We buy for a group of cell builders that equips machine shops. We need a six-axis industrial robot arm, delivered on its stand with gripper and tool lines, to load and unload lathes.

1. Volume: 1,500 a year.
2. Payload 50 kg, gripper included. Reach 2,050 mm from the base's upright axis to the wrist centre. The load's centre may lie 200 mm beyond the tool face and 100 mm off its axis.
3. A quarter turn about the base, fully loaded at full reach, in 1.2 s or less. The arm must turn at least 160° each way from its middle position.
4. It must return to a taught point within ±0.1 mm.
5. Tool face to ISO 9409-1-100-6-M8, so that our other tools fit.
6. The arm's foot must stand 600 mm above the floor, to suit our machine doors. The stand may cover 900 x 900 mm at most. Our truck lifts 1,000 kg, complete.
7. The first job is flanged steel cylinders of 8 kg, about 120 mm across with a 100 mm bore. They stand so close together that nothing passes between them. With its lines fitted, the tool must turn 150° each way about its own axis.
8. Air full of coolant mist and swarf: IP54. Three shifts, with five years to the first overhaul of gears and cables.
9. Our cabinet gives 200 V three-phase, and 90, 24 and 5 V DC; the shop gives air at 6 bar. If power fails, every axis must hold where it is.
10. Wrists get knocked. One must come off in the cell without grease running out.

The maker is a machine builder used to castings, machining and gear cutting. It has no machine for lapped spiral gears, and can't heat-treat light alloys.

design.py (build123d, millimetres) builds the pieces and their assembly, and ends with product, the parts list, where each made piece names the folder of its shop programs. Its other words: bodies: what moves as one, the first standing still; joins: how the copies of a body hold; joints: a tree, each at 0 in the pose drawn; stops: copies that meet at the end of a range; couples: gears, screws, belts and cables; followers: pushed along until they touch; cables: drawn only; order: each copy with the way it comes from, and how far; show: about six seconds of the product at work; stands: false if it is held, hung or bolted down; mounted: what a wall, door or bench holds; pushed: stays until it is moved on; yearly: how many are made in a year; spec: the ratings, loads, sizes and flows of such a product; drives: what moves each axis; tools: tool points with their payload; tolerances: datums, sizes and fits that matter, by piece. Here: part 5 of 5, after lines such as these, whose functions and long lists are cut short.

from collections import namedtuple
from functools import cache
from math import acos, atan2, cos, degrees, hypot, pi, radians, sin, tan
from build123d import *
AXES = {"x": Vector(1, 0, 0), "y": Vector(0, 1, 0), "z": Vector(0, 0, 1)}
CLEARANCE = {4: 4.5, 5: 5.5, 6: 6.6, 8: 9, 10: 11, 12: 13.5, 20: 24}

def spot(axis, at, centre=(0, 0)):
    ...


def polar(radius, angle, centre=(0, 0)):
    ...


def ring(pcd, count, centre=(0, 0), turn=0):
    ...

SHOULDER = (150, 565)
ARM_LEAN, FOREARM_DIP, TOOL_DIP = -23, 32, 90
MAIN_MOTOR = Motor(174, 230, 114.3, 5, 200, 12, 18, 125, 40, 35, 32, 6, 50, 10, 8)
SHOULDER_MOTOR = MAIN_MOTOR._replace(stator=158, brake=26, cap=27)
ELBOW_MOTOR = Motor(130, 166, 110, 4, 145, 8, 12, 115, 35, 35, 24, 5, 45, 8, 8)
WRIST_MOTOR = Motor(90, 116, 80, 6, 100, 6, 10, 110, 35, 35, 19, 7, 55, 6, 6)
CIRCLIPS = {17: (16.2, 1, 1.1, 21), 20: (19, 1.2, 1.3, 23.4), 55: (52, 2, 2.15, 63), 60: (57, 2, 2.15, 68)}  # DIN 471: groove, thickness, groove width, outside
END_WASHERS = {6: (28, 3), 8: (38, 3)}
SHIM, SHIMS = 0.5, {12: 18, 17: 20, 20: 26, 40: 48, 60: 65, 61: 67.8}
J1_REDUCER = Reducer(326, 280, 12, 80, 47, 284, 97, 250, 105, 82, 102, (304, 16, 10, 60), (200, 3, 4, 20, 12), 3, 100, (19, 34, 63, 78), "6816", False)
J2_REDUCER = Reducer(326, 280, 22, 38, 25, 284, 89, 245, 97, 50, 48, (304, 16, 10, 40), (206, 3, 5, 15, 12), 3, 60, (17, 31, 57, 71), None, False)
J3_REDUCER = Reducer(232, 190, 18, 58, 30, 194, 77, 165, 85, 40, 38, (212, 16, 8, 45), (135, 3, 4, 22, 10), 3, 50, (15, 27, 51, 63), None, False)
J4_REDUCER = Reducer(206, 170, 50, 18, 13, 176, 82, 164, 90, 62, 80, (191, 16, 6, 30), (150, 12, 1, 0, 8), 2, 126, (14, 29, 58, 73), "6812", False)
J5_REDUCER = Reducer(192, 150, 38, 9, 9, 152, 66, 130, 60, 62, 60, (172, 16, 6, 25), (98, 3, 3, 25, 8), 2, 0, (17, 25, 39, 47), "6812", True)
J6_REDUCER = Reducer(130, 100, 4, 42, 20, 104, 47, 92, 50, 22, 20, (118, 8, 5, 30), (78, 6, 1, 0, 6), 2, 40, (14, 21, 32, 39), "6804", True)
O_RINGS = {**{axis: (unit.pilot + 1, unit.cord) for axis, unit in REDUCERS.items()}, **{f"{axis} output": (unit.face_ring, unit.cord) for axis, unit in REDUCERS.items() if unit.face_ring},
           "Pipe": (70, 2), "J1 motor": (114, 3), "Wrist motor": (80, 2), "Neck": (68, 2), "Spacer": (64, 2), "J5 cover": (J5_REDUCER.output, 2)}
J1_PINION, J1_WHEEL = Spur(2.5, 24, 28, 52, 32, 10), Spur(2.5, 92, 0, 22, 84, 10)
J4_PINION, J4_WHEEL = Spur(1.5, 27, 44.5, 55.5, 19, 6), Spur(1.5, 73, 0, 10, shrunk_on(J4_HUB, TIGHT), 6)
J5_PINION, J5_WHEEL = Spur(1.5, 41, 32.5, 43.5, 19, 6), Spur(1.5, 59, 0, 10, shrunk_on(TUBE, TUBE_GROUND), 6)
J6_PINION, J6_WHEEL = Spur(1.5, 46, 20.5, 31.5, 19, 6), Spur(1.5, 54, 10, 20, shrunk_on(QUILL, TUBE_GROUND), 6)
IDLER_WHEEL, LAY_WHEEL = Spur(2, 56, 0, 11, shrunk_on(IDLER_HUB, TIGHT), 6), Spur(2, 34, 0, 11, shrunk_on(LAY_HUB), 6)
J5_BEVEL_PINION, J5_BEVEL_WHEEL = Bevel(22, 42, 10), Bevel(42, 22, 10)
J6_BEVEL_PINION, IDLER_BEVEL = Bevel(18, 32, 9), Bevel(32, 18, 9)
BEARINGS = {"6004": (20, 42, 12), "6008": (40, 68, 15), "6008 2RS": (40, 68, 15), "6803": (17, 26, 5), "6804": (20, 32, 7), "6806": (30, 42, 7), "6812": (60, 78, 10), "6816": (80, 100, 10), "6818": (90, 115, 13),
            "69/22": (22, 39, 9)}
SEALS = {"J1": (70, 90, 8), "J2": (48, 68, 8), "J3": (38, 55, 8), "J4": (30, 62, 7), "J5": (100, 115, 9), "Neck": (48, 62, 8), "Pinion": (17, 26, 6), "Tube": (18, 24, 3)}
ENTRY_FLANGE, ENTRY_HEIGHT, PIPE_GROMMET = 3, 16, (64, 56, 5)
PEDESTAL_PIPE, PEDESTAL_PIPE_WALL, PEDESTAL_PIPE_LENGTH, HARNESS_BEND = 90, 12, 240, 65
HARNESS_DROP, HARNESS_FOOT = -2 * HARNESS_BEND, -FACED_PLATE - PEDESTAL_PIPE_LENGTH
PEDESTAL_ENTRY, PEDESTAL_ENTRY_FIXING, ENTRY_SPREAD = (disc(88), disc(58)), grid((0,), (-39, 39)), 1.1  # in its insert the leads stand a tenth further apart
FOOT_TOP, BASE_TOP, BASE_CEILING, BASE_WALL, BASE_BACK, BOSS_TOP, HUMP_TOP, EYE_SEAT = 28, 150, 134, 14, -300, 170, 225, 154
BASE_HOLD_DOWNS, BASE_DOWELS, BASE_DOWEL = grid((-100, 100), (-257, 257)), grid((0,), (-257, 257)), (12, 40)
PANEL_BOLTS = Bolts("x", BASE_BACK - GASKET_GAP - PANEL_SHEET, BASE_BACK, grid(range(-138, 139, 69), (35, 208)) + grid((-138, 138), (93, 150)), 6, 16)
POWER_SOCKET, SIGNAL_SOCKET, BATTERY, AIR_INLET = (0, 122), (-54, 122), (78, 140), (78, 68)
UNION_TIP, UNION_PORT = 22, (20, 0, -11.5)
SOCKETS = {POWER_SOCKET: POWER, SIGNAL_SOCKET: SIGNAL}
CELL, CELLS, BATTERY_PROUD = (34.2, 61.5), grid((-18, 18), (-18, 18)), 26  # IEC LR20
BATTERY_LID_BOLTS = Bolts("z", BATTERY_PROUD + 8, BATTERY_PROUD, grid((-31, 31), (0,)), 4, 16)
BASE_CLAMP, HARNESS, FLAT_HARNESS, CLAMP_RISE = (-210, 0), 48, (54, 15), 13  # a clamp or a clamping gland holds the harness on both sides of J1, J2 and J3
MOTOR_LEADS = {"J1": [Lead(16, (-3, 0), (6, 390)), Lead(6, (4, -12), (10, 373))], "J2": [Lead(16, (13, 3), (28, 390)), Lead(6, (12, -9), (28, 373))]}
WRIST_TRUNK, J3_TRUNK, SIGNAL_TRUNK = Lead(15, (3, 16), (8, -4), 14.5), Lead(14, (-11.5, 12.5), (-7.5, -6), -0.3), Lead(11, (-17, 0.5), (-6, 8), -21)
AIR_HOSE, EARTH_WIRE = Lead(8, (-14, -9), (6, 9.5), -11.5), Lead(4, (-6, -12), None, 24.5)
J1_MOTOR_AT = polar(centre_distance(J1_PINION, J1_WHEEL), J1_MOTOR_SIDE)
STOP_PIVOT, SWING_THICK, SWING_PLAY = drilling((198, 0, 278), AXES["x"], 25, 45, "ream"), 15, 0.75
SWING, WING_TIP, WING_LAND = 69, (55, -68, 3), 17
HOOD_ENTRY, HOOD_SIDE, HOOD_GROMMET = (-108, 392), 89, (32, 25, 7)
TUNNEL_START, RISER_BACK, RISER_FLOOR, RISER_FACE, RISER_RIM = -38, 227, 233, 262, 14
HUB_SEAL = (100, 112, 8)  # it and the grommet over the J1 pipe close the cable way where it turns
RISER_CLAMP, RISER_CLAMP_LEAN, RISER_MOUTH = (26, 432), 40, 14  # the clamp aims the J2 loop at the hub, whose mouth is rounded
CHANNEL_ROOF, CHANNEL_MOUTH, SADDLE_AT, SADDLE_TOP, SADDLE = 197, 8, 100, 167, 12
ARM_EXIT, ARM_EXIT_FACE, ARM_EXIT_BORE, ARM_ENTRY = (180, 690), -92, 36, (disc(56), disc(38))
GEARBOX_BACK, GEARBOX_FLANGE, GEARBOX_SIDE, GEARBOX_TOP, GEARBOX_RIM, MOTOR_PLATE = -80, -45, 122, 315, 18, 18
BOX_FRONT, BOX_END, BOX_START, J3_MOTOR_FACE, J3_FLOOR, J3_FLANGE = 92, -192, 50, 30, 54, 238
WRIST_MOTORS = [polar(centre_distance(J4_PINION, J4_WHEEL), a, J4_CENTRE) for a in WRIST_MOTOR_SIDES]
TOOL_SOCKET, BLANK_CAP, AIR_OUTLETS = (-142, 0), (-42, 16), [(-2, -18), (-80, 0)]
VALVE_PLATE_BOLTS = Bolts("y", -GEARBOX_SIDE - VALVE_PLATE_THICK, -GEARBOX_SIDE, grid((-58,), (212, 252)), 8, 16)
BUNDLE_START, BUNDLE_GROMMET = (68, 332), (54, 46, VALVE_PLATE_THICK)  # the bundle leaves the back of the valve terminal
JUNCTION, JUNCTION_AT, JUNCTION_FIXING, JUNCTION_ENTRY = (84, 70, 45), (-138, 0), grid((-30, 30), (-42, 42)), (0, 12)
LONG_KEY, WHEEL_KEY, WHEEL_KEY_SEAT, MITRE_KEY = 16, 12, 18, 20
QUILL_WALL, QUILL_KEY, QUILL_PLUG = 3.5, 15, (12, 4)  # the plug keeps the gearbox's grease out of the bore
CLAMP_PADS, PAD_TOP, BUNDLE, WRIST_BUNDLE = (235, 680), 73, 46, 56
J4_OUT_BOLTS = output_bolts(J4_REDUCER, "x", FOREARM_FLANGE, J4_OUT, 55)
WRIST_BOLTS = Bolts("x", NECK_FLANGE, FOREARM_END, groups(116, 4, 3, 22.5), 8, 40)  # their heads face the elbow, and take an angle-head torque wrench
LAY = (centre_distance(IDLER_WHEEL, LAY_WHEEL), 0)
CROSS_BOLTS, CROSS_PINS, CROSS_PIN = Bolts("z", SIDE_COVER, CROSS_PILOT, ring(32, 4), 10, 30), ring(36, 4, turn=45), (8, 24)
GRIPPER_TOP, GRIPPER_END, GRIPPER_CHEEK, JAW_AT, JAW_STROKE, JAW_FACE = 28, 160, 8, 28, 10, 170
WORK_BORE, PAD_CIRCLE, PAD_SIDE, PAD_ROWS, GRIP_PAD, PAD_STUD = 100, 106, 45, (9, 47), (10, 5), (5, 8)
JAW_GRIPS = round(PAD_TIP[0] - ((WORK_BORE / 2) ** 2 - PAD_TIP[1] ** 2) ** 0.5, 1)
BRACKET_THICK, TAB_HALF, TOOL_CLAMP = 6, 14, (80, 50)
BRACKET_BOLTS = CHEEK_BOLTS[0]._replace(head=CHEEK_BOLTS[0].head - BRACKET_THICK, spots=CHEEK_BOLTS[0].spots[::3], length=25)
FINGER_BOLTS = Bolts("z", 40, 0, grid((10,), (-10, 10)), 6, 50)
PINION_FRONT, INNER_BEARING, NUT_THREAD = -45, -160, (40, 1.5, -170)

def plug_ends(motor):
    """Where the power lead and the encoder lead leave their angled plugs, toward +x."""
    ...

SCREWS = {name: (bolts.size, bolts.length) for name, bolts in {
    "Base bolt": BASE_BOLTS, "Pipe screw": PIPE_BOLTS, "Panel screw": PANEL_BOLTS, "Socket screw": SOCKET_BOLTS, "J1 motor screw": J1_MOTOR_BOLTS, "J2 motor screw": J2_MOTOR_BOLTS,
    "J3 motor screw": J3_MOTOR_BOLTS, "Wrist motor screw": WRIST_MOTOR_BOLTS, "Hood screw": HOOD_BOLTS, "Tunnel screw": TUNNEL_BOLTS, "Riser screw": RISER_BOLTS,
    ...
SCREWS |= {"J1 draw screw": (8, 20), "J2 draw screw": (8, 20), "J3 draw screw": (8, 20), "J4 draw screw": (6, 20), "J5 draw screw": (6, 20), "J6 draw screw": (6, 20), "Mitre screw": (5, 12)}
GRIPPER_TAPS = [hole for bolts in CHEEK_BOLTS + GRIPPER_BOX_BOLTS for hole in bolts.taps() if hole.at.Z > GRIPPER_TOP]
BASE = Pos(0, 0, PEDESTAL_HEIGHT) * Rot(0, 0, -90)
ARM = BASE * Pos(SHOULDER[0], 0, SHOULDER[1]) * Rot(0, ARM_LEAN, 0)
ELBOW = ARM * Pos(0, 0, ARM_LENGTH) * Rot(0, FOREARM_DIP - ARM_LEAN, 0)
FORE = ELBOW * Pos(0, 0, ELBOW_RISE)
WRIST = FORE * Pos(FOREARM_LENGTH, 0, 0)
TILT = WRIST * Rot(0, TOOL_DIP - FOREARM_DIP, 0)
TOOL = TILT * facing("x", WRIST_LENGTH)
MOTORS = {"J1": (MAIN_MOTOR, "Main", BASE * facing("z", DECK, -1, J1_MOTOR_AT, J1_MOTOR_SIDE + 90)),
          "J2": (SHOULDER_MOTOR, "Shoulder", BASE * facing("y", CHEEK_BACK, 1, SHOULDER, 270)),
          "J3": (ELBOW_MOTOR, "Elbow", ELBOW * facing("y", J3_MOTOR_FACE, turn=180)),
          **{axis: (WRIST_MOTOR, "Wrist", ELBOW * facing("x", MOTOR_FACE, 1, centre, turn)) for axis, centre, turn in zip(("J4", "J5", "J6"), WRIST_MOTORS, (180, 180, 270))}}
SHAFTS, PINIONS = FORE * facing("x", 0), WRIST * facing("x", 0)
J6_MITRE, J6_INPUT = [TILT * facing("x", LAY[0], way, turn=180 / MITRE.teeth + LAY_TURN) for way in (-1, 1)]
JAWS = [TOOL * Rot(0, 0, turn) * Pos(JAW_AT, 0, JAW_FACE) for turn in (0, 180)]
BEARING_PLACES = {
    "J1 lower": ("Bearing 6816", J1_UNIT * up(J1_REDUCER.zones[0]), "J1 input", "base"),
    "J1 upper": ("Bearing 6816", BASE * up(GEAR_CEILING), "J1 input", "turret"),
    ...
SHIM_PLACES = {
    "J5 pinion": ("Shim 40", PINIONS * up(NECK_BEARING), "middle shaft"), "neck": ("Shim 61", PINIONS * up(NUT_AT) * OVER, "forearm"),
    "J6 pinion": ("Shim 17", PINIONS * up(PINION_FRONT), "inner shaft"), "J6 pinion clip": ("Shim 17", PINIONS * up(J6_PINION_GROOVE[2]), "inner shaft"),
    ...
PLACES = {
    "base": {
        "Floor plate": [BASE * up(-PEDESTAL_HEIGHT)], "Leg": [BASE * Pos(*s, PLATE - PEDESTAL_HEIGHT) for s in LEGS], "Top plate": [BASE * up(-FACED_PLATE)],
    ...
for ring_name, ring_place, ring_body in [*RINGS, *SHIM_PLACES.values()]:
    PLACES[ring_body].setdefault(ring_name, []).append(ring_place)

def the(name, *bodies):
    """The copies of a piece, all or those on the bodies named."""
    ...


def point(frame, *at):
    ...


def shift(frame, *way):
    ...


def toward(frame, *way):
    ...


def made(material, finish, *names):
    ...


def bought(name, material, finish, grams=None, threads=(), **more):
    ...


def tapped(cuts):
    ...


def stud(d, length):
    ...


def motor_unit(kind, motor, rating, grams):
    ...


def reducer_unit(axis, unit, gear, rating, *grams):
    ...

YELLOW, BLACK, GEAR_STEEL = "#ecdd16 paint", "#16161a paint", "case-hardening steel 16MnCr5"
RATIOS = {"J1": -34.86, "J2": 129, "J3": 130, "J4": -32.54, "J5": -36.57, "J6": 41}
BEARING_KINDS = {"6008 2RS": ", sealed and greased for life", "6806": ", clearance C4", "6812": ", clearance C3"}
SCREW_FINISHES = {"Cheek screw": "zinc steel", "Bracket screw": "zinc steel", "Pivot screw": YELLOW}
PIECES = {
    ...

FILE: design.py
    **made("aluminium 6063-T6", YELLOW, "Cable tunnel"), **made("aluminium 6061-T6", YELLOW, "Motor plate"),
    **made("steel DC01", YELLOW, "Tunnel cap", "Riser lid", "Upper arm cover", "Lower arm cover", "Elbow cover"), **made("mild steel S235", YELLOW, "Outlet plate"),
    **made("structural steel S355", YELLOW, "Swing stop", "Side cover"),
    **made(GEAR_STEEL, "steel", "J1 wheel", "J1 pinion", "J4 pinion", "J5 pinion", "J6 pinion", "J4 wheel", "J5 wheel", "J6 wheel", "Idler wheel", "Lay wheel",
           "J5 bevel pinion", "J6 bevel pinion", "J5 bevel wheel", "Idler bevel", "Lay mitre", "J6 mitre"),
    **made("steel C45", "blackened steel", "Cable pipe", "Stop post", "Tool flange"), **made("steel C45", "steel", "Middle shaft", "Inner shaft", "Inner spacer", "Outer spacer", "Lay spacer", "Seal sleeve"),
    **made("alloy steel 42CrMo4", "steel", "Cross shaft"), **made("alloy steel 42CrMo4", "blackened steel", "Stop pin"), **made("rubber NBR", "black rubber", "Panel gasket"),
    **made("aluminium 6061-T6", BLACK, "J5 cover"), **made("mild steel S235", "black paint", "Bundle bracket"),
    **made("aluminium 6061-T6", "grey anodised aluminium", "Finger"),
    **made("aluminium 6061-T6", "aluminium", "Valve plate"), **made("aluminium 6061-T6", "black paint", "Gripper adapter", "Gripper cheek"),
    **motor_unit("Main", MAIN_MOTOR, "4.5 kW, 22 N m, peak 76 N m, 4000 rpm", 28000), **motor_unit("Elbow", ELBOW_MOTOR, "2.7 kW, 12 N m, peak 46 N m, 4000 rpm", 13000),
    **motor_unit("Shoulder", SHOULDER_MOTOR, "5.5 kW, 30 N m, peak 100 N m, 4000 rpm", 33000), **motor_unit("Wrist", WRIST_MOTOR, "1 kW, 4 N m, peak 9 N m, 5000 rpm", 5000),
    **reducer_unit("J1", J1_REDUCER, "centre gear", "hollow, 1960 N m", 21700, 16450, 1400, 4000, 620, 1900), **reducer_unit("J2", J2_REDUCER, "input gear", "3136 N m", 16200, 16400, 1240, 3730, 860, 410),
    **reducer_unit("J3", J3_REDUCER, "input gear", "1600 N m", 9700, 6200, 480, 1470, 300, 250),
    **reducer_unit("J4", J4_REDUCER, "centre gear", "hollow, 490 N m, tilting moment 1760 N m (3520 in a stop)", 2520, 5300, 600, 1560, 170, 1490),
    **reducer_unit("J5", J5_REDUCER, "centre gear", "hollow, with input bearings, 265 N m", 3840, 1600, 190, 380, 50, 410),
    **reducer_unit("J6", J6_REDUCER, "input gear", "with input bearings, 245 N m", 2490, 980, 80, 180, 36, 80),
    # Cap screws are class 12.9. Every screw is set with thread locker, which also seals those that reach a bath.
    **{name: {"bought": f"ISO4762 M{size}x{length}", "finish": SCREW_FINISHES.get(name, "blackened steel")} for name, (size, length) in SCREWS.items()},
    "Tunnel cap screw": {"bought": "ISO7380 M4x12", "finish": "blackened steel"},
    "Cover screw": {"bought": "ISO7380 M6x12", "finish": "blackened steel"}, "Retainer screw": bought("flanged button screw ISO 7380-2, M5 x 8", "steel", "blackened steel", threads=stud(5, 8)),
    "Vent plug": {"bought": "ISO4026 M6x6", "finish": "blackened steel"}, "Grease plug": {"bought": "ISO4026 M6x8", "finish": "blackened steel"},
    "Cover plug": bought("collar plug with sealing ring, M10", "steel", "blackened steel", threads=stud(10, 8)), "Base washer": {"bought": "ISO7089 M20"},
    **{name: {"bought": "ISO2338 {}x{}".format(*sizes)} for name, sizes in (("Dowel", (6, 20)), ("Flange dowel", (8, 20)), ("Base dowel", BASE_DOWEL), ("Cross dowel", CROSS_PIN))},
    **{f"Bearing {number} {part}": {"bought": f"BEARING {number}"} if sizes[0] <= 25 else bought(f"deep groove ball bearing {number}" + BEARING_KINDS.get(number, ""), "steel", "steel")
       for number, sizes in BEARINGS.items() for part in ("inner", "outer") if the(f"Bearing {number} {part}")},
    **{f"Mitre bearing {part}": bought("deep groove ball bearing 69/22", "steel", "steel") for part in ("inner", "outer")},
    **{f"Shim {bore}": bought(f"shim ring {bore} x {outside} x {SHIM}", "steel", "steel") for bore, outside in SHIMS.items()},
    **{f"{name} lip seal": bought("radial shaft seal {} x {} x {}".format(*sizes), "rubber FKM" if name in ("J4", "Neck", "Pinion", "Tube") else "rubber NBR", "black rubber")
       for name, sizes in SEALS.items()},
    "Hub seal": bought("axial lip seal {} x {} x {}".format(*HUB_SEAL), "rubber NBR", "black rubber"),
    **{f"{name} O-ring": bought(f"ORING {bore}x{cord}", "rubber NBR", "black rubber") for name, (bore, cord) in O_RINGS.items()},
    **{f"Circlip {d}": bought(f"circlip DIN 471 {d}", "spring steel", "blackened steel", flexible=True) for d in CIRCLIPS},
    **{f"End washer M{size}": bought(f"shaft end washer {CLEARANCE[size]} x {d} x {t}", "steel", "blackened steel") for size, (d, t) in END_WASHERS.items()},
    **{name: bought(f"parallel key DIN 6885 {form} {width} x 4 x {length}", "steel", "steel")
       for name, form, width, length in (("Shaft key", "A", 6, LONG_KEY), ("Wheel key", "B", 6, WHEEL_KEY), ("Mitre key", "A", 4, MITRE_KEY))},
    "Shaft plug": bought("sealing end cap {} x {}".format(*QUILL_PLUG), "rubber NBR", "black rubber"),
    "Grip pad": bought("serrated gripper pad {} x {}, hardened, with M5 stud".format(*GRIP_PAD), "steel", "blackened steel", threads=stud(*PAD_STUD)),
    "Lock nut": bought("self-locking slotted nut GUK M40 x 1.5", "steel", "steel", threads=[{"male": False, "d": NUT_THREAD[0], "pitch": NUT_THREAD[1], "from": [0, 0, 0], "to": [0, 0, 11]}]),
    "Eyebolt": bought("eyebolt DIN 580 M12", "steel", "zinc steel", threads=stud(12, 20.5)), "Pivot washer": bought("shaft end washer 9 x {} x {}".format(*END_WASHERS[8]), "steel", YELLOW),
    "Grease nipple": bought("grease nipple DIN 71412 M6", "steel", "zinc steel", threads=stud(6, 6)), "Union nut": {"bought": "ISO4035 M16x1.5"},
    "Air fitting": bought("push-in bulkhead elbow for 8 mm hose, 10 bar", "brass", "chrome", threads=[{"male": True, "d": 16, "pitch": 1.5, "from": [0, 0, 0], "to": [0, 0, 18]}]),
    "J2 bumper": bought("rubber buffer 50 x 15 with M10 stud", "rubber", "dark grey rubber", 90, stud(10, 15)), "J3 bumper": bought("polyurethane buffer block 40 x 30 x 30 on a steel foot", "TPU", "black rubber", 75),
    "Harness socket": bought("modular bulkhead connector, size 24B, keyed, IP65, 500 V, 9 poles of 70 A, 12 of 16 A, 12 of 10 A and earth", "aluminium", "grey paint", 420),
    "Signal socket": bought("bulkhead connector, size 16B, keyed, IP65, 40 poles of 10 A", "aluminium", "grey paint", 260), "Tool socket": bought("bulkhead connector, 15 poles, keyed, 24 V", "aluminium", "grey paint", 130),
    "Tunnel entry": bought("split cable entry frame with gasket and four clamping grommets, IP65", "PA6", "black plastic"),
    "Pedestal entry": bought("split cable gland with gasket and a clamping insert for nine leads, IP65", "PA6", "black plastic"),
    "Arm entry": bought("split cable gland with gasket and a clamping insert for four leads, IP65", "PA6", "black plastic"),
    **{name: bought("battery box with lid, contacts and 0.5 A fuse, 4 D cells, 6 V", "ABS", "black plastic", grams, tapped(taps))
       for name, grams, taps in (("Battery box", 110, BATTERY_LID_BOLTS.taps()), ("Battery lid", 30, []))},
    "Cell": bought("alkaline cell LR20 1.5 V", "steel", "#2b4f9e paint", 140), "Blank cap": bought("blanking cap 24", "LDPE", "white plastic"),
    **{name: bought(f"slit cable grommet {bore} x {hole}", "rubber", "black rubber") for name, (hole, bore, _) in (("Pipe grommet", PIPE_GROMMET), ("Hood grommet", HOOD_GROMMET), ("Bundle grommet", BUNDLE_GROMMET))},
    "Junction box": bought("junction box with clamping gland, keyed plugs, earth stud and air feed-through, IP67, 500 V", "aluminium", "black paint", 450), "Valve terminal": bought("solenoid valve terminal with I/O module, 24 V 4 W", "aluminium", "#a9b4c2 paint", 1500),
    "Sensor box": bought("sensor distributor box, 24 V", "PA6", "#5c6a86 plastic", 250), "Check valve block": bought("pressure-holding valve block", "aluminium", "#1c2036 paint", 450),
    **{name: bought(f"hinged conduit holder {d} with steel M8 stud", "PA6", "black plastic", 40, stud(8, 12)) for name, d in (("Bundle clamp", BUNDLE), ("Tool clamp", WRIST_BUNDLE), ("Base clamp", HARNESS))},
    "Harness clamp": bought("hinged flat cable clamp 54 x 15 with steel M6 stud", "PA6", "black plastic", 15, stud(6, 8)), "Earth lug": bought("earth ring terminal M6, 6 mm2", "copper", "zinc steel"),
    "Gripper body": bought("pneumatic cylinder parallel gripper, 6 bar, 1200 N, stroke 10, with jaw sensors", "aluminium", "#2a2a30 paint", 5000, tapped(GRIPPER_TAPS))}
PIECES["Jaw"] = bought(PIECES["Gripper body"]["bought"], "steel", "steel", 300, tapped(FINGER_BOLTS.taps()))


def hinge(name, on, moves, frame, axis, centre=(0, 0), **more):
    return {"name": name, "type": "hinge", "on": on, "moves": moves, "at": point(frame, *spot(axis, 0, centre)), "axis": toward(frame, *AXES[axis]), **more}


def spindle(body, on, frame, axis, centre=(0, 0)):
    return hinge(body, on, body, frame, axis, centre)


ELBOW_BEND, WRIST_BEND = FOREARM_DIP - ARM_LEAN, TOOL_DIP - FOREARM_DIP
# Ranges are the controller's. Beyond them J1 meets its swinging stop, J2 a buffer at each end, and J3's two buffers the lug on the lower arm.
JOINTS = [
    hinge("J1", "base", "turret", BASE, "z", range=[-180, 180]),
    hinge("J2", "turret", "lower arm", ARM, "y", range=[-90 - ARM_LEAN, 135 - ARM_LEAN]),
    hinge("J3", "lower arm", "elbow", ELBOW, "y", range=[-190 - ELBOW_BEND, 72 - ELBOW_BEND]),
    hinge("J4", "elbow", "forearm", FORE, "x", range=[-360, 360]),
    hinge("J5", "forearm", "tilt", WRIST, "y", range=[-125 - WRIST_BEND, 125 - WRIST_BEND]),
    hinge("J6", "tilt", "flange", TILT, "x", range=[-360, 360]),
    hinge("J1 stop", "turret", "swing stop", BASE * Pos(STOP_PIVOT.at), "x", range=[-SWING, SWING], holds_by="load"),  # hangs by its weight until the base's lug pushes it aside
    spindle("J1 input", "turret", BASE, "z"), spindle("J1 rotor", "turret", BASE, "z", J1_MOTOR_AT), spindle("J2 rotor", "turret", ARM, "y"), spindle("J3 rotor", "elbow", ELBOW, "y"),
    *[spindle(f"{axis} rotor", "elbow", ELBOW, "x", centre) for axis, centre in zip(("J4", "J5", "J6"), WRIST_MOTORS)],
    spindle("J4 input", "elbow", FORE, "x"), spindle("middle shaft", "forearm", FORE, "x"), spindle("inner shaft", "forearm", FORE, "x"), spindle("J5 input", "forearm", WRIST, "y"),
    spindle("idler", "tilt", TILT, "y"), spindle("lay shaft", "tilt", TILT, "y", LAY), spindle("J6 input", "tilt", TILT, "x"),
    *[{"name": body, "type": "slide", "on": "flange", "moves": body, "at": point(at, 0, 0, 0), "axis": toward(at, -1, 0, 0), "range": [0, JAW_STROKE]} for body, at in zip(("left jaw", "right jaw"), JAWS)]]


def reduces(axis, follows, gear):
    return {"follows": follows, "drive": axis, "ratio": RATIOS[axis], "between": [f"{axis} {gear}-1", f"{axis} reducer carrier-1"], "unit": True}


def meshes(follows, drive, pinion, wheel, ratio):
    return {"follows": follows, "drive": drive, "ratio": ratio, "between": [f"{pinion}-1", f"{wheel}-1"]}


COUPLES = [
    reduces("J1", "J1 input", "centre gear"), meshes("J1 rotor", "J1 input", "J1 pinion", "J1 wheel", -J1_WHEEL.teeth / J1_PINION.teeth),
    reduces("J2", "J2 rotor", "input gear"), reduces("J3", "J3 rotor", "input gear"),
    reduces("J4", "J4 input", "centre gear"), meshes("J4 rotor", "J4 input", "J4 pinion", "J4 wheel", -J4_WHEEL.teeth / J4_PINION.teeth),
    reduces("J5", "J5 input", "centre gear"), meshes("middle shaft", "J5 input", "J5 bevel pinion", "J5 bevel wheel", -J5_BEVEL_WHEEL.teeth / J5_BEVEL_PINION.teeth),
    meshes("J5 rotor", "middle shaft", "J5 pinion", "J5 wheel", -J5_WHEEL.teeth / J5_PINION.teeth),
    reduces("J6", "J6 input", "input gear"), meshes("lay shaft", "J6 input", "Lay mitre", "J6 mitre", -1),
    meshes("idler", "lay shaft", "Idler wheel", "Lay wheel", -LAY_WHEEL.teeth / IDLER_WHEEL.teeth),
    meshes("inner shaft", "idler", "J6 bevel pinion", "Idler bevel", IDLER_BEVEL.teeth / J6_BEVEL_PINION.teeth),
    meshes("J6 rotor", "inner shaft", "J6 pinion", "J6 wheel", -J6_WHEEL.teeth / J6_PINION.teeth)]


def motor_of(axis):
    rotor = the(f"{MOTORS[axis][1]} motor rotor", f"{axis} rotor")[0]
    return [rotor.replace("rotor", part) for part in ("stator", "rotor", "brake", "encoder", "encoder board")]


# Rated: motor torque x ratio x 0.8, less 2% a gear mesh, or the reducer's rating if that is less. Peak likewise.
DRIVES = [{"joint": axis, "by": motor_of(axis)[:2], "rated": rated, "peak": peak, "speed": speed, "brake": True, **more} for axis, rated, peak, speed, more in (
    ("J1", 1960, 4900, 175, {}), ("J2", 3090, 7800, 175, {}), ("J3", 1240, 4000, 175, {}),
    ("J4", 265, 600, 250, {}), ("J5", 265, 610, 250, {"with": "J4"}), ("J6", 150, 340, 355, {"with": "J5"}))]
DRIVES += [{"joint": body, "by": ["Gripper body-1", *the("Jaw", body)], "rated": 600, "peak": 600, "speed": 60} for body in ("left jaw", "right jaw")]

X, Y, Z, BACK, RIGHT, DOWN = (1, 0, 0), (0, 1, 0), (0, 0, 1), (-1, 0, 0), (0, -1, 0), (0, 0, -1)
FRAMES = {"base": BASE, "turret": BASE, "lower arm": ARM, "elbow": ELBOW, "forearm": FORE, "tilt": TILT, "flange": TOOL}


def run(body, *stations):
    return [[body, point(FRAMES[body], *at), toward(FRAMES[body], *way)] for at, way in stations]


def cable(d, *runs, finish="black rubber"):
    return {"d": d, "finish": finish, "through": [station for stations in runs for station in stations]}


def to_plug(axis, lead, body, straight=14):
    motor, _, at = MOTORS[axis]
    x, y, z = plug_ends(motor)[lead]
    return [[body, point(at, x + out, y, z), toward(at, *BACK)] for out in (straight, 0)]


def off(body, name, at, way):
    """A cable's end on the first copy of a piece, in that piece's frame."""
    place = PLACES[body][name][0]
    return [[body, point(place, *at), toward(place, *way)]]


def from_socket(socket, y, z):
    return run("base", ((PANEL_BOLTS.head + 16, socket[0] + y, z), X))


def up_the_pipe(lead):
    """Through the clamp under the base's ceiling, down into the pedestal, round, and straight up the J1 axis through both pipes."""
    x, y = lead.pipe
    u, v, level, low = ENTRY_SPREAD * x, ENTRY_SPREAD * y, BASE_CEILING - HARNESS / 2 - 4, HARNESS_FOOT - ENTRY_HEIGHT
    return (run("base", *[((BASE_CLAMP[0] + end, y, level - x), X) for end in (-14, 14)], *[((HARNESS_DROP - u, v, z), DOWN) for z in (level - HARNESS_BEND, low)],
                ((-HARNESS_BEND, v, low - HARNESS_BEND - u), X), *[((u, v, z), Z) for z in (low, HARNESS_FOOT)])
            + run("turret", ((x, y, 340), Z)))


def in_the_loop(lead, y, middle, lean, fall):
    """A station of the J2 loop, in which the leads lie side by side: they head lean from z toward x, and fall toward the arm."""
    return spot("y", y, polar(lead.lane, -lean, middle)), (sin(radians(lean)), -tan(radians(fall)), cos(radians(lean)))


def to_the_shoulder(lead):
    """Through the tunnel to the riser's clamp, where the J2 loop begins, and on to the hub's mouth."""
    return run("turret", (((lead.pipe[0] + 8 + lead.lane) / 2, lead.pipe[1] + 54, 398 - lead.d / 2), Y), ((lead.lane - 1, 178, 364), Y), ((lead.lane + 2, 226, 381 - lead.lane / 8), (0.2, 1, 0.9)),
               *[in_the_loop(lead, RISER_FLOOR + CLAMP_RISE, polar(end, 90 - RISER_CLAMP_LEAN, RISER_CLAMP), RISER_CLAMP_LEAN, 0) for end in (0, 8)],
               in_the_loop(lead, 243, polar(72, 232, SHOULDER), 44, 8))


def to_the_elbow(lead):
    """In a bend across the hub, over the saddle, in a slack bow up the lower arm to its gland, and in a loop of about 830 behind J3 to the junction box."""
    side, (u, v) = lead.lane, lead.entry
    y, z = ARM_EXIT[0] + u, ARM_EXIT[1] - v
    return (to_the_shoulder(lead)
            + run("lower arm", in_the_loop(lead, 215, (-5, 6), 22, 33), in_the_loop(lead, CHANNEL_ROOF - 10, (3, 52), 5, 22), in_the_loop(lead, SADDLE_TOP + 9, (5, SADDLE_AT), 0, 10),
                  ((24 + side, 158 + u, 265), (0.2, 0, 1)), ((57 - v, 172 + u, 530), Z), ((-68, y, z), BACK), ((ARM_EXIT_FACE - ENTRY_HEIGHT, y, z), BACK))
            + run("elbow", ((-150 - u, 90 + u, -260 - v), (-1, -0.7, 0.2)), ((-340 + v, -60 + u, -130 + u), (0, -1, 1.2)))
            + [station for out in (ENTRY_HEIGHT, 0) for station in off("elbow", "Junction box", (JUNCTION_ENTRY[0] + u, JUNCTION_ENTRY[1] - v, JUNCTION[2] + out), DOWN)])


def out_of_the_tunnel(lead):
    return up_the_pipe(lead) + [station for out in (ENTRY_FLANGE, ENTRY_HEIGHT) for station in off("turret", "Tunnel entry", (*lead.entry, out), Z)]


def from_the_junction(axis, lead, *stations):
    lane = JUNCTION_AT[0] + 30 - 24 * (int(axis[1]) - 4) - 12 * lead
    shifted = [((x - 10 * lead, y - 10 * lead, z), way) for (x, y, z), way in stations]
    return cable(10 - 5 * lead, run("elbow", ((GEARBOX_BACK - JUNCTION[2], lane, 20), BACK), *shifted), to_plug(axis, lead, "elbow"))


# The cabinet is left out, with its breaker, each rail's fuse and the fence's gate switch. Its rails end on the two sockets of the base's panel:
#   power socket:  200 V three-phase from the six-axis amplifier, with earth. On the nine 70 A poles J1 (21 A, 80 A peak) and J2 (28 A, 160 A peak), both 5.5 mm2,
#                  and J3 (14 A, 80 A peak, 3.5 mm2); on nine 16 A poles J4 to J6 (6 A, 20 A peak, 1.25 mm2). Peaks last under a second.
#                  90 V DC, 2 A from its brake output to the six brakes, on the twelve 10 A poles. The two-channel stop circuit drops both rails, and the brakes close.
#   signal socket: 5 V, 2 A and the serial lines of the six encoders; 24 V, 1 A and the inputs and outputs of the tool (valves, jaw sensors).
#   battery box:   6 V to the signal socket, for the encoders' counts.
# J1 and J2 have a power-and-brake lead and an encoder lead of their own. Three trunks (J3, wrist, signals) and the air hose reach the junction box,
# where the leads of J3 to J6 and the tool branch off. All are robot cable for a twist of 360 degrees a metre each way, sleeved and greased where they move.
# J1 twists them along the straight run from the end of the pedestal's pipe to the tunnel; they are clamped untwisted with J1 at the middle of its range.
# J2 bends them: they cross the hub on a slant and lie slack from the riser's clamp to the arm's gland, untwisted at the middle of its range.
# Earth: a screw of its own in base and lower arm; turret and elbow by the earth cores of their motors and the junction box.
# Air, 6 bar, all in 8 mm hose: base union, junction box, first elbow union (the second is a spare), valve terminal, two hoses in the bundle, holding valves on the gripper's ports.
# The tool bundle is held at the valve plate, on the forearm and at the gripper. Its loop at the elbow stands ahead of where the lower arm comes at the end of J3.
# Its slack is for half a turn of J4 and J6 each way, so the cell's software limits are set to that; the joints keep the bare robot's ranges
BUNDLE_AXIS, SLEEVE, HOSE, EARTH = PAD_TOP + BUNDLE / 2 + 4, "#a3adbd fabric", "#23379c plastic", "#7fb02a plastic"
BUNDLE_END = Vector(TOOL_CLAMP[0], BRACKET_BOLTS.head - WRIST_BUNDLE / 2 - 4, TOOL_CLAMP[1] + 14)
CABLES = [
    cable(WRIST_TRUNK.d, from_socket(POWER_SOCKET, 9, 98), up_the_pipe(WRIST_TRUNK), to_the_elbow(WRIST_TRUNK)),
    cable(J3_TRUNK.d, from_socket(POWER_SOCKET, 8, 128), up_the_pipe(J3_TRUNK), to_the_elbow(J3_TRUNK)),
    cable(SIGNAL_TRUNK.d, from_socket(SIGNAL_SOCKET, 10, 123), up_the_pipe(SIGNAL_TRUNK), to_the_elbow(SIGNAL_TRUNK)),
    cable(AIR_HOSE.d, off("base", "Air fitting", UNION_PORT, X), run("base", ((-282, -4, 56), (0.1, -1, 0)), ((-270, -28, 88), (0.3, 0, 1))), up_the_pipe(AIR_HOSE), to_the_elbow(AIR_HOSE), finish=HOSE),
    *[cable(lead.d, from_socket(socket, -5, 111), out_of_the_tunnel(lead), run("turret", ((22 + 8 * k, -105 - 10 * k, 404 - 14 * k), (0.2, -1, 0.5)), ((26 + 14 * k, -198, 451), (0, -0.5, 1))),
            to_plug("J1", k, "turret")) for k, (lead, socket) in enumerate(zip(MOTOR_LEADS["J1"], SOCKETS))],
    *[cable(lead.d, from_socket(socket, 0, 84), out_of_the_tunnel(lead), run("turret", *[((x, HOOD_ENTRY[0], HOOD_ENTRY[1] + 3.5 - 12 * k), X) for x in (HOOD_SIDE - 3, HOOD_SIDE + 9)],
            ((146 + 14 * k, -162, 404 - 12 * k), (0, -1, 0.4))), to_plug("J2", k, "turret")) for k, (lead, socket) in enumerate(zip(MOTOR_LEADS["J2"], SOCKETS))],
    cable(4, run("base", ((PANEL_BOLTS.head + CELL[1] + 4 - BATTERY_PROUD, BATTERY[0], 112), X), ((-235, 10, 58), RIGHT), ((PANEL_BOLTS.head + 16, SIGNAL_SOCKET[0] + 10, 88), BACK))),
    cable(EARTH_WIRE.d, from_socket(POWER_SOCKET, -13, 72), run("base", ((-210, -60, 90), (1, -0.4, 0.5))), off("base", "Earth lug", (16, 0, 3), BACK), finish=EARTH),
    cable(EARTH_WIRE.d, from_socket(POWER_SOCKET, -13, 97), up_the_pipe(EARTH_WIRE), to_the_shoulder(EARTH_WIRE),
          run("lower arm", *[(spot("y", y, polar(38, a)), spot("y", -0.45, polar(1, a + 90))) for a, y in ((-20, 213), (80, 178), (180, 146))]),
          off("lower arm", "Earth lug", (16, 0, 3), BACK), finish=EARTH),
    *[cable(d, run("elbow", ((GEARBOX_BACK, -136, 17 - 34 * k), X)), to_plug("J3", k, "elbow", 1)[1:]) for k, d in enumerate((J3_TRUNK.d, 6))],
    *[from_the_junction("J4", lead, ((-235, -150, 62), (-1, 0, 1.5))) for lead in (0, 1)],
    *[from_the_junction("J5", lead, ((-240, -175, 150), (-0.4, 0, 1))) for lead in (0, 1)],
    *[from_the_junction("J6", lead, ((-240, -90, 8), Y)) for lead in (0, 1)],
    cable(6, run("elbow", ((GEARBOX_BACK, -156, 3), (1, -0.6, 0)), ((-20, -175, 0), X), ((80, TOOL_SOCKET[0] - 6, 0), X))),
    cable(AIR_HOSE.d, run("elbow", ((GEARBOX_BACK, -153, -9), (1, -0.6, 0)), ((0, -172, -40), X), ((73, -100, -30), Y)), off("elbow", "Air fitting", UNION_PORT, BACK), finish=HOSE),
    cable(AIR_HOSE.d, run("elbow", ((BOX_FRONT + UNION_TIP, *AIR_OUTLETS[0]), X), ((170, -110, 70), (0, -1, 1.3)), ((140, -155, 222), Z))),
    cable(9, run("elbow", ((114, *TOOL_SOCKET), X), ((165, -165, 70), Z), ((100, -170, 222), Z)), finish="grey plastic"),
    cable(BUNDLE, run("elbow", *[(spot("y", VALVE_PLATE_BOLTS.head + out, BUNDLE_START), Y) for out in (0, 12)], ((165, 40, 400), (1, 0.9, 0.4)), ((215, 160, 440), Y), ((195, 235, 385), (-0.3, 0.4, -1)), ((200, 180, 225), (0.6, -1, -0.4)),
          ((260, 98, 228), (0.9, -1, 0.4)), ((350, 30, 268), (1, -0.4, 0.2))) + run("forearm", ((480, 0, BUNDLE_AXIS - 6), X), ((CLAMP_PADS[1] - 20, 0, BUNDLE_AXIS), X), ((CLAMP_PADS[1] + 20, 0, BUNDLE_AXIS), X),
          ((860, -5, 97), X), ((960, -14, 98), X)), finish=SLEEVE),
    cable(WRIST_BUNDLE, run("forearm", ((960, -14, 98), X), ((1060, 2, 98), (1, 0.5, 0))), run("tilt", ((-24, 84, 126), (0.1, 1, 0)), ((10, 165, 15), (0.3, 0, -1)), ((70, 146, -82), (1, -0.5, -0.6))),
          run("flange", (BUNDLE_END - (0, 0, 30), Z), (BUNDLE_END, Z)), finish=SLEEVE),
    *[cable(AIR_HOSE.d, run("flange", (BUNDLE_END + (side, side, 0), Z), ((92 + side, -96 + side, 135), (0.1, 0.3, 1)), ((88 + side, -42 + side, 190 + side), (-0.3, 1, 0)), ((72, 2 * side, 141), DOWN)), finish=HOSE) for side in (-9, 9)],
    cable(6, run("flange", (BUNDLE_END + (-12, 10, 0), Z), ((20, -88, 104), BACK), ((-72, -41, 94), Y)))]


def put(copies, frame, way, travel=300):
    return {"put": [copies] if isinstance(copies, str) else copies, "from": toward(frame, *way), "travel": travel}


def stack(frame, way, *items):
    """Pieces that come one after the other from one side: copies, or a piece's name for all its copies."""
    return [put(the(item) or item if isinstance(item, str) else item, frame, way) for item in items]


def group(name, first, *steps_):
    return {"group": name, "steps": [{"put": [first] if isinstance(first, str) else first}, *steps_]}

def reducer(axis, *more):
    parts = ("reducer case", "reducer carrier", "main bearing", "cycloid disc", "crank", "input bearing inner", "input bearing outer", *more)
    return [copy for part in parts for copy in the(f"{axis} {part}")]


def copy_at(name, place):
    places = [at for pieces in PLACES.values() for at in pieces.get(name, [])]
    return next(copy for copy, at in zip(the(name), places) if at is place)


def bearing(which):
    piece, at, *_ = BEARING_PLACES[which]
    return [copy_at(f"{piece} {part}", at) for part in ("inner", "outer")]


def shim(which):
    return copy_at(*SHIM_PLACES[which][:2])


def key_of(body):
    return put(the("Wheel key", body), PLACES[body]["Wheel key"][0], X, 40)


def geared_motor(axis):
    rotor, (motor, _, at) = f"{axis} rotor", MOTORS[axis]
    parts = [f"{axis} pinion", the(f"End washer M{motor.draw}", rotor)] if f"{axis} pinion" in PLACES[rotor] else [f"{axis} input gear"]
    return group(f"{axis} motor", motor_of(axis), *stack(at, Z, *parts, f"{axis} draw screw"))


def each_from_outside(body, *names):
    return [put(copy, at, Z, 40) for name in names for copy, at in zip(the(name, body), PLACES[body][name])]


def with_unions(panel, body, frame, outside, inside):
    return group(panel, f"{panel}-1", *stack(frame, inside, the("Air fitting", body)), *stack(frame, outside, the("Union nut", body)))


OUT_OF_THE_PEDESTAL = [shift(BASE, *move) for move in ((0, 0, -20), (120, 0, 0), (0, 0, 130), (300, 0, 0))]  # from the pipe's end through the front web's middle window
ORDER = [
    {"put": ["Floor plate-1"]}, group("top plate", "Top plate-1", *stack(BASE, DOWN, "Pedestal pipe")),
    *stack(BASE, Z, "Leg", "Side web", "End web", "@top plate", "Base dowel", the("Pipe grommet", "base"), "Pedestal entry-1", the("Entry screw", "base")[:2]),
    *[{"put": copies, "path": OUT_OF_THE_PEDESTAL} for copies in (["Pedestal entry-2"], the("Entry screw", "base")[2:])],
    group("turret", "Turret-1", *stack(BASE, X, "Stop pin")),
    group("waist", reducer("J1"), *stack(BASE, Z, bearing("J1 lower"), "J1 centre gear", "J1 wheel", bearing("J1 upper"), "J1 O-ring", "@turret"),
          *stack(BASE, DOWN, "J1 case screw", "J1 output O-ring", "Base", "J1 output screw", "Pipe O-ring", "Cable pipe", "Pipe screw", "Base clamp"),
          *each_from_outside("base", "Earth lug", "Earth screw"), *stack(BASE, Z, "J1 lip seal")),
    *stack(BASE, Z, "@waist", "Base washer", "Base bolt"), *each_from_outside("base", "Eyebolt"), *each_from_outside("turret", "Grease nipple", "Vent plug", "Stop post", "J2 bumper"),
    *stack(BASE, X, "Swing stop", "Pivot washer", "Pivot screw"),
    group("tunnel", "Cable tunnel-1", *stack(BASE, DOWN, the("Pipe grommet", "turret")), *stack(BASE, RIGHT, "Tunnel cap", "Tunnel cap screw")),
    {"put": ["@tunnel"], "path": [shift(BASE, 0, 0, 8), shift(BASE, 0, 300, 0)]}, geared_motor("J1"), *stack(BASE, Z, "Tunnel screw", "J1 motor O-ring", "@J1 motor", "J1 motor screw"),
    {"put": ["Tunnel entry-1"], "path": [shift(BASE, 0, -3, 0), shift(BASE, 0, 0, 400)]}, *stack(BASE, RIGHT, the("Entry screw", "turret")),
    *stack(BASE, Y, "J2 O-ring", reducer("J2"), "J2 case screw"), *each_from_outside("turret", "Grease plug"), *stack(BASE, Y, "J2 output O-ring", "Lower arm", "J2 output screw"),
    *stack(BASE, Y, *[the(name, "lower arm") for name in ("Earth lug", "Earth screw")]), *stack(ARM, BACK, "Arm entry", the("Box screw", "lower arm")),
    geared_motor("J2"), *stack(BASE, RIGHT, "J2 lip seal", "@J2 motor", "J2 motor screw"),
    geared_motor("J3"), group("J4 reducer", reducer("J4"), *stack(FORE, BACK, bearing("J4 front"), "J4 centre gear", bearing("J4 rear"), "J4 O-ring"), key_of("J4 input"), *stack(FORE, X, "J4 lip seal")),
    group("elbow", "Elbow casing-1", *each_from_outside("elbow", "J3 bumper", "Bumper screw"), *stack(ELBOW, Y, "J3 lip seal", "J3 O-ring", reducer("J3"), "J3 case screw", "J3 output O-ring"),
          *stack(ELBOW, RIGHT, "@J3 motor", "J3 motor screw"), *stack(ELBOW, X, "@J4 reducer", "J4 case screw")),
    *stack(ARM, RIGHT, "@elbow"), *stack(ARM, Y, "J3 output screw"),
    # The wrist is built on the bench, and slid onto the splines of the long shafts once they are in the forearm.
    group("spacers", "Outer spacer-1", *stack(WRIST, X, "Neck lip seal", "Spacer O-ring")),
    group("bevel cartridge", "J5 bevel pinion-1",
          *stack(WRIST, BACK, shim("J5 pinion"), bearing("J5 pinion front"), "@spacers", "Inner spacer", bearing("J5 pinion rear"), "Lock nut", bearing("J6 pinion rear")),
          *stack(WRIST, X, bearing("J6 pinion front"), shim("J6 pinion"), "J6 bevel pinion"), *stack(WRIST, BACK, shim("J6 pinion clip"), "Circlip 17", "Pinion lip seal")),
    group("idler", "Idler bevel-1", *stack(WRIST, Y, shim("idler"), bearing("idler head"))),
    group("lay shaft", "Lay mitre-1", *stack(TILT, Y, bearing("lay head"), "Lay spacer", shim("lay"), bearing("lay tail")), key_of("lay shaft")),
    group("J6 mitre", "J6 mitre-1", *stack(TILT, X, shim("mitre")), *stack(J6_MITRE, X, "Mitre key")),
    group("J6 reducer", reducer("J6", "input gear"), *stack(TILT, BACK, "J6 O-ring", "@J6 mitre"), *stack(TILT, X, "Mitre screw")),
    # Tool flange and cross shaft take their dowels on the press, each lying on its own back.
    group("tool flange", "Tool flange-1", *stack(TOOL, Z, "Flange dowel")), group("cross shaft", "Cross shaft-1", *stack(WRIST, Y, "Cross dowel")),
    group("tilt", "Tilt housing-1", *stack(TILT, Y, "J5 lip seal", "@lay shaft", the("Retainer screw")[:2], the("Dowel", "tilt"))),
    group("J5 reducer", reducer("J5", "centre gear"), *stack(WRIST, Y, "J5 O-ring", shim("J5 wheel")), key_of("J5 input"),
          *stack(WRIST, Y, "J5 bevel wheel", shim("J5 wheel clip"), the("Circlip 60", "J5 input"))),
    group("wrist", "Wrist body-1", *stack(WRIST, RIGHT, "@idler"), *stack(WRIST, Y, "Seal sleeve", bearing("idler tail")), key_of("idler"),
          *stack(WRIST, BACK, "@bevel cartridge", shim("neck"), "Neck O-ring"),
          *stack(WRIST, Y, "@tilt", bearing("tilt"), the("Retainer screw")[2:], "Idler wheel", shim("idler clip"), the("Circlip 60", "idler")),
          # While the lay wheel is pressed on, an anvil reaches through the open J6 seat and backs the mitre's flat face.
          *stack(WRIST, Y, "Lay wheel", shim("lay clip"), "Circlip 20"), *stack(TILT, X, "@J6 reducer", "J6 case screw", "J6 output O-ring", "@tool flange", "J6 output screw"),
          *stack(WRIST, RIGHT, "@J5 reducer", "J5 case screw", "@cross shaft", "J5 output screw", "J5 cover O-ring", "J5 cover", "J5 cover screw", "Cover plug"),
          *stack(WRIST, Y, "Side cover", "Side cover screw", "Cross shaft screw"), *each_from_outside("tilt", "Grease nipple", "Grease plug"),
          *stack(FORE, BACK, the("Dowel", "forearm"))),
    *stack(FORE, X, "J4 output O-ring", "Forearm"),
    *[{"put": [screw], "path": [shift(FORE, J4_OUT_BOLTS.length + 5, 0, 0), shift(FORE, 0, 2 * y, 2 * z)]} for screw, (y, z) in zip(the("J4 output screw"), J4_OUT_BOLTS.spots)],
    # The shafts go in from behind with their wheels, and pass their seals coned end first.
    group("middle shaft", "Middle shaft-1", *stack(SHAFTS, X, the("Shaft key", "middle shaft")), *stack(FORE, BACK, "J5 wheel", "Tube lip seal"), put(bearing("J5 wheel"), FORE, X, 1000)),
    group("inner shaft", "Inner shaft-1", *stack(SHAFTS, X, the("Shaft key", "inner shaft")), *stack(FORE, BACK, "J6 wheel", "Shaft plug", bearing("J6 wheel rear")),
          put(bearing("J6 wheel front"), FORE, X, 1000)),
    *stack(FORE, BACK, "J4 wheel", "Circlip 55"), put("@middle shaft", FORE, BACK, 1000), put("@inner shaft", FORE, BACK, 1000), *[geared_motor(axis) for axis in ("J4", "J5", "J6")],
    *stack(FORE, BACK, the("Dowel", "elbow"), "Motor plate", "Motor plate screw", "Wrist motor O-ring",
           "@J4 motor", "@J5 motor", "@J6 motor", "Wrist motor screw", "Junction box", the("Box screw", "elbow")),
    *stack(FORE, X, "@wrist"),
    *[{"put": the("Wrist screw")[3 * k:3 * k + 3], "path": [shift(FORE, -WRIST_BOLTS.length - 1, 0, 0), shift(FORE, 0, *out)]} for k, out in enumerate(ring(200, 4))],
    *each_from_outside("elbow", "Grease nipple", "Grease plug"), *stack(FORE, Z, "Bundle clamp"),
    with_unions("Outlet plate", "elbow", ELBOW, X, BACK), *stack(ELBOW, X, "@Outlet plate", "Outlet screw", "Tool socket", the("Socket screw", "elbow"), "Blank cap"),
    group("valve plate", "Valve plate-1", *stack(ELBOW, Y, "Bundle grommet")),
    *stack(ELBOW, RIGHT, "Elbow cover", "Elbow cover screw", "@valve plate", "Valve plate screw", "Valve terminal", "Valve screw", "Motor hood", "Hood screw"), put("Hood grommet-1", BASE, BACK, 20), *each_from_outside("turret", "Eyebolt"),
    group("riser", "Cable riser-1", *stack(BASE, RIGHT, "Hub seal")),
    *stack(BASE, Y, "Upper arm cover", "Lower arm cover", the("Cover screw", "lower arm"), "@riser", "Riser screw", the("Harness clamp", "turret"), "Riser lid", the("Cover screw", "turret")),
    with_unions("Connector panel", "base", BASE, BACK, X),
    *stack(BASE, BACK, "Panel gasket", "@Connector panel", "Panel screw", "Harness socket", "Signal socket", "Battery box", the("Socket screw", "base"), "Cell", "Battery lid", "Battery screw"),
    *stack(TOOL, Z, "Gripper adapter", "Adapter screw"), *stack(TOOL, RIGHT, "Gripper cheek-1", "Bundle bracket", "Bracket screw", "Tool clamp"),
    *stack(TOOL, Y, ["Gripper body-1", *the("Jaw")]), *stack(TOOL, RIGHT, the("Cheek screw")[:4]), *stack(TOOL, Y, "Gripper cheek-2", the("Cheek screw")[4:]),
    *stack(TOOL, BACK, "Sensor box", the("Box screw", "flange")[:4]), *stack(TOOL, X, "Check valve block", the("Box screw", "flange")[4:]), *stack(TOOL, Z, "Finger", "Finger screw"),
    *each_from_outside("left jaw", "Grip pad"), *each_from_outside("right jaw", "Grip pad")]


def jaws(travel):
    return {"left jaw": travel, "right jaw": travel}


def inner_rings(*bearings):
    return [bearing(which)[0] for which in bearings]


def outer_rings(*bearings):
    return [bearing(which)[1] for which in bearings]


# Dowels (m6 in H7) and the bearing seats in the bought carriers are drawn at their nominal sizes
PRESSED = {
    "Top plate-1": [*the("Base dowel"), *the("Pipe grommet", "base")], "Turret-1": [*outer_rings("J1 upper"), "J1 lip seal-1", "J2 lip seal-1", "Stop pin-1"],
    "J1 reducer carrier-1": outer_rings("J1 lower"), "J1 centre gear-1": inner_rings("J1 lower", "J1 upper"),
    "Cable tunnel-1": the("Pipe grommet", "turret"), "Cable riser-1": ["Hub seal-1"], "Motor hood-1": ["Hood grommet-1"], "Valve plate-1": ["Bundle grommet-1"],
    "Elbow casing-1": ["J3 lip seal-1", *the("Dowel", "elbow")], "J4 reducer carrier-1": ["J4 lip seal-1", *outer_rings("J4 front")],
    "J4 centre gear-1": [*inner_rings("J4 front", "J4 rear"), *the("Wheel key", "J4 input"), "J4 wheel-1"], "J5 centre gear-1": [*the("Wheel key", "J5 input"), "J5 bevel wheel-1"],
    "J5 wheel-1": inner_rings("J5 wheel"), "J6 wheel-1": inner_rings("J6 wheel front", "J6 wheel rear"),
    "Middle shaft-1": [*the("Shaft key", "middle shaft"), "Tube lip seal-1", "J5 wheel-1"], "Inner shaft-1": [*the("Shaft key", "inner shaft"), "Shaft plug-1", "J6 wheel-1"],
    "Wrist body-1": ["Seal sleeve-1", *inner_rings("tilt"), *the("Dowel", "forearm")], "Outer spacer-1": ["Neck lip seal-1"], "J6 input gear-1": ["J6 mitre-1"],
    "J5 bevel pinion-1": [*outer_rings("J6 pinion front", "J6 pinion rear"), *inner_rings("J5 pinion front", "J5 pinion rear"), "Pinion lip seal-1"],
    "Cross shaft-1": the("Cross dowel"), "Tilt housing-1": ["J5 lip seal-1", *the("Dowel", "tilt")],
    "Idler bevel-1": [*inner_rings("idler head", "idler tail"), *the("Wheel key", "idler"), "Idler wheel-1"], "Lay mitre-1": [*inner_rings("lay head"), *the("Wheel key", "lay shaft"), "Lay wheel-1"],
    "J6 mitre-1": ["Mitre key-1"], "Tool flange-1": ["Flange dowel-1"]}
WEB_LEGS = {"Side web-1": (1, 3), "Side web-2": (2, 4), "End web-1": (1, 2), "End web-2": (3, 4)}

product = {
    "name": "Six-axis industrial robot arm",
    "yearly": 1500,
    "pieces": PIECES,
    "bodies": {body: [copy for name in pieces for copy in the(name, body)] for body, pieces in PLACES.items()},
    # Legs and webs are MAG welded to both plates and to each other, and the pipe to the top plate, with unbroken fillets of 6 leg.
    # Motor plate and side cover place gears, so they close their baths metal to metal on a film of flange sealant; so do the covers of the cable way. It is no piece here
    "joins": [[upright, plate, "weld"] for upright in (*the("Leg"), *WEB_LEGS) for plate in ("Floor plate-1", "Top plate-1")]
    + [[web, f"Leg-{k}", "weld"] for web, legs in WEB_LEGS.items() for k in legs] + [["Pedestal pipe-1", "Top plate-1", "weld"], ["Blank cap-1", "Outlet plate-1", "snap"]]
    + [[copy, host, "press"] for host, copies in PRESSED.items() for copy in copies],
    "joints": JOINTS,
    "couples": COUPLES,
    "followers": [{"joint": "J1 stop", "between": ["Swing stop-1", "Base-1"], "pushed": True}],
    "stops": [{"joint": body, "at": at, "between": [*the("Jaw", body), "Gripper body-1"]} for body in ("left jaw", "right jaw") for at in (0, JAW_STROKE)],
    "drives": DRIVES,
    "tools": [{"on": "Tool flange-1", "at": point(TOOL, 0, 0, 0), "payload_kg": 50}],  # the flange's rating; this gripper is for work of 8 kg
    "cables": CABLES,
    "order": ORDER,
    "tolerances": {"together": [["Cross shaft", "Side cover"]]},
    "show": [
        {"move": {"J1": -35, "J2": 48, "J3": -44, "J5": -4, "J6": 35, **jaws(JAW_STROKE)}, "seconds": 1.2}, {"move": jaws(JAW_GRIPS), "seconds": 0.4},
        {"move": {"J2": 15, "J3": -35, "J5": 20}, "seconds": 0.9}, {"move": {"J1": 60, "J2": 45, "J3": -75, "J4": 70, "J5": -20, "J6": -90}, "seconds": 1.6},
        {"move": jaws(JAW_STROKE), "seconds": 0.4}, {"move": {"J1": 0, "J2": 0, "J3": 0, "J4": 0, "J5": 0, "J6": 0, **jaws(0)}, "seconds": 1.5}],
    "stands": False,
    "mounted": ["Floor plate-1"],
    "spec": {"grams": 796000, "volts": 200, "watts": 2500, "ip": 54, "mates": [["Tool flange-1", "PCD 100"]],
             "flows": [{"of": "air", "bar": 6, "bore": 5, **{end: point(PLACES[body]["Air fitting"][0], 0, 0, UNION_TIP - 2) for end, body in (("in", "base"), ("out", "elbow"))}}]}}
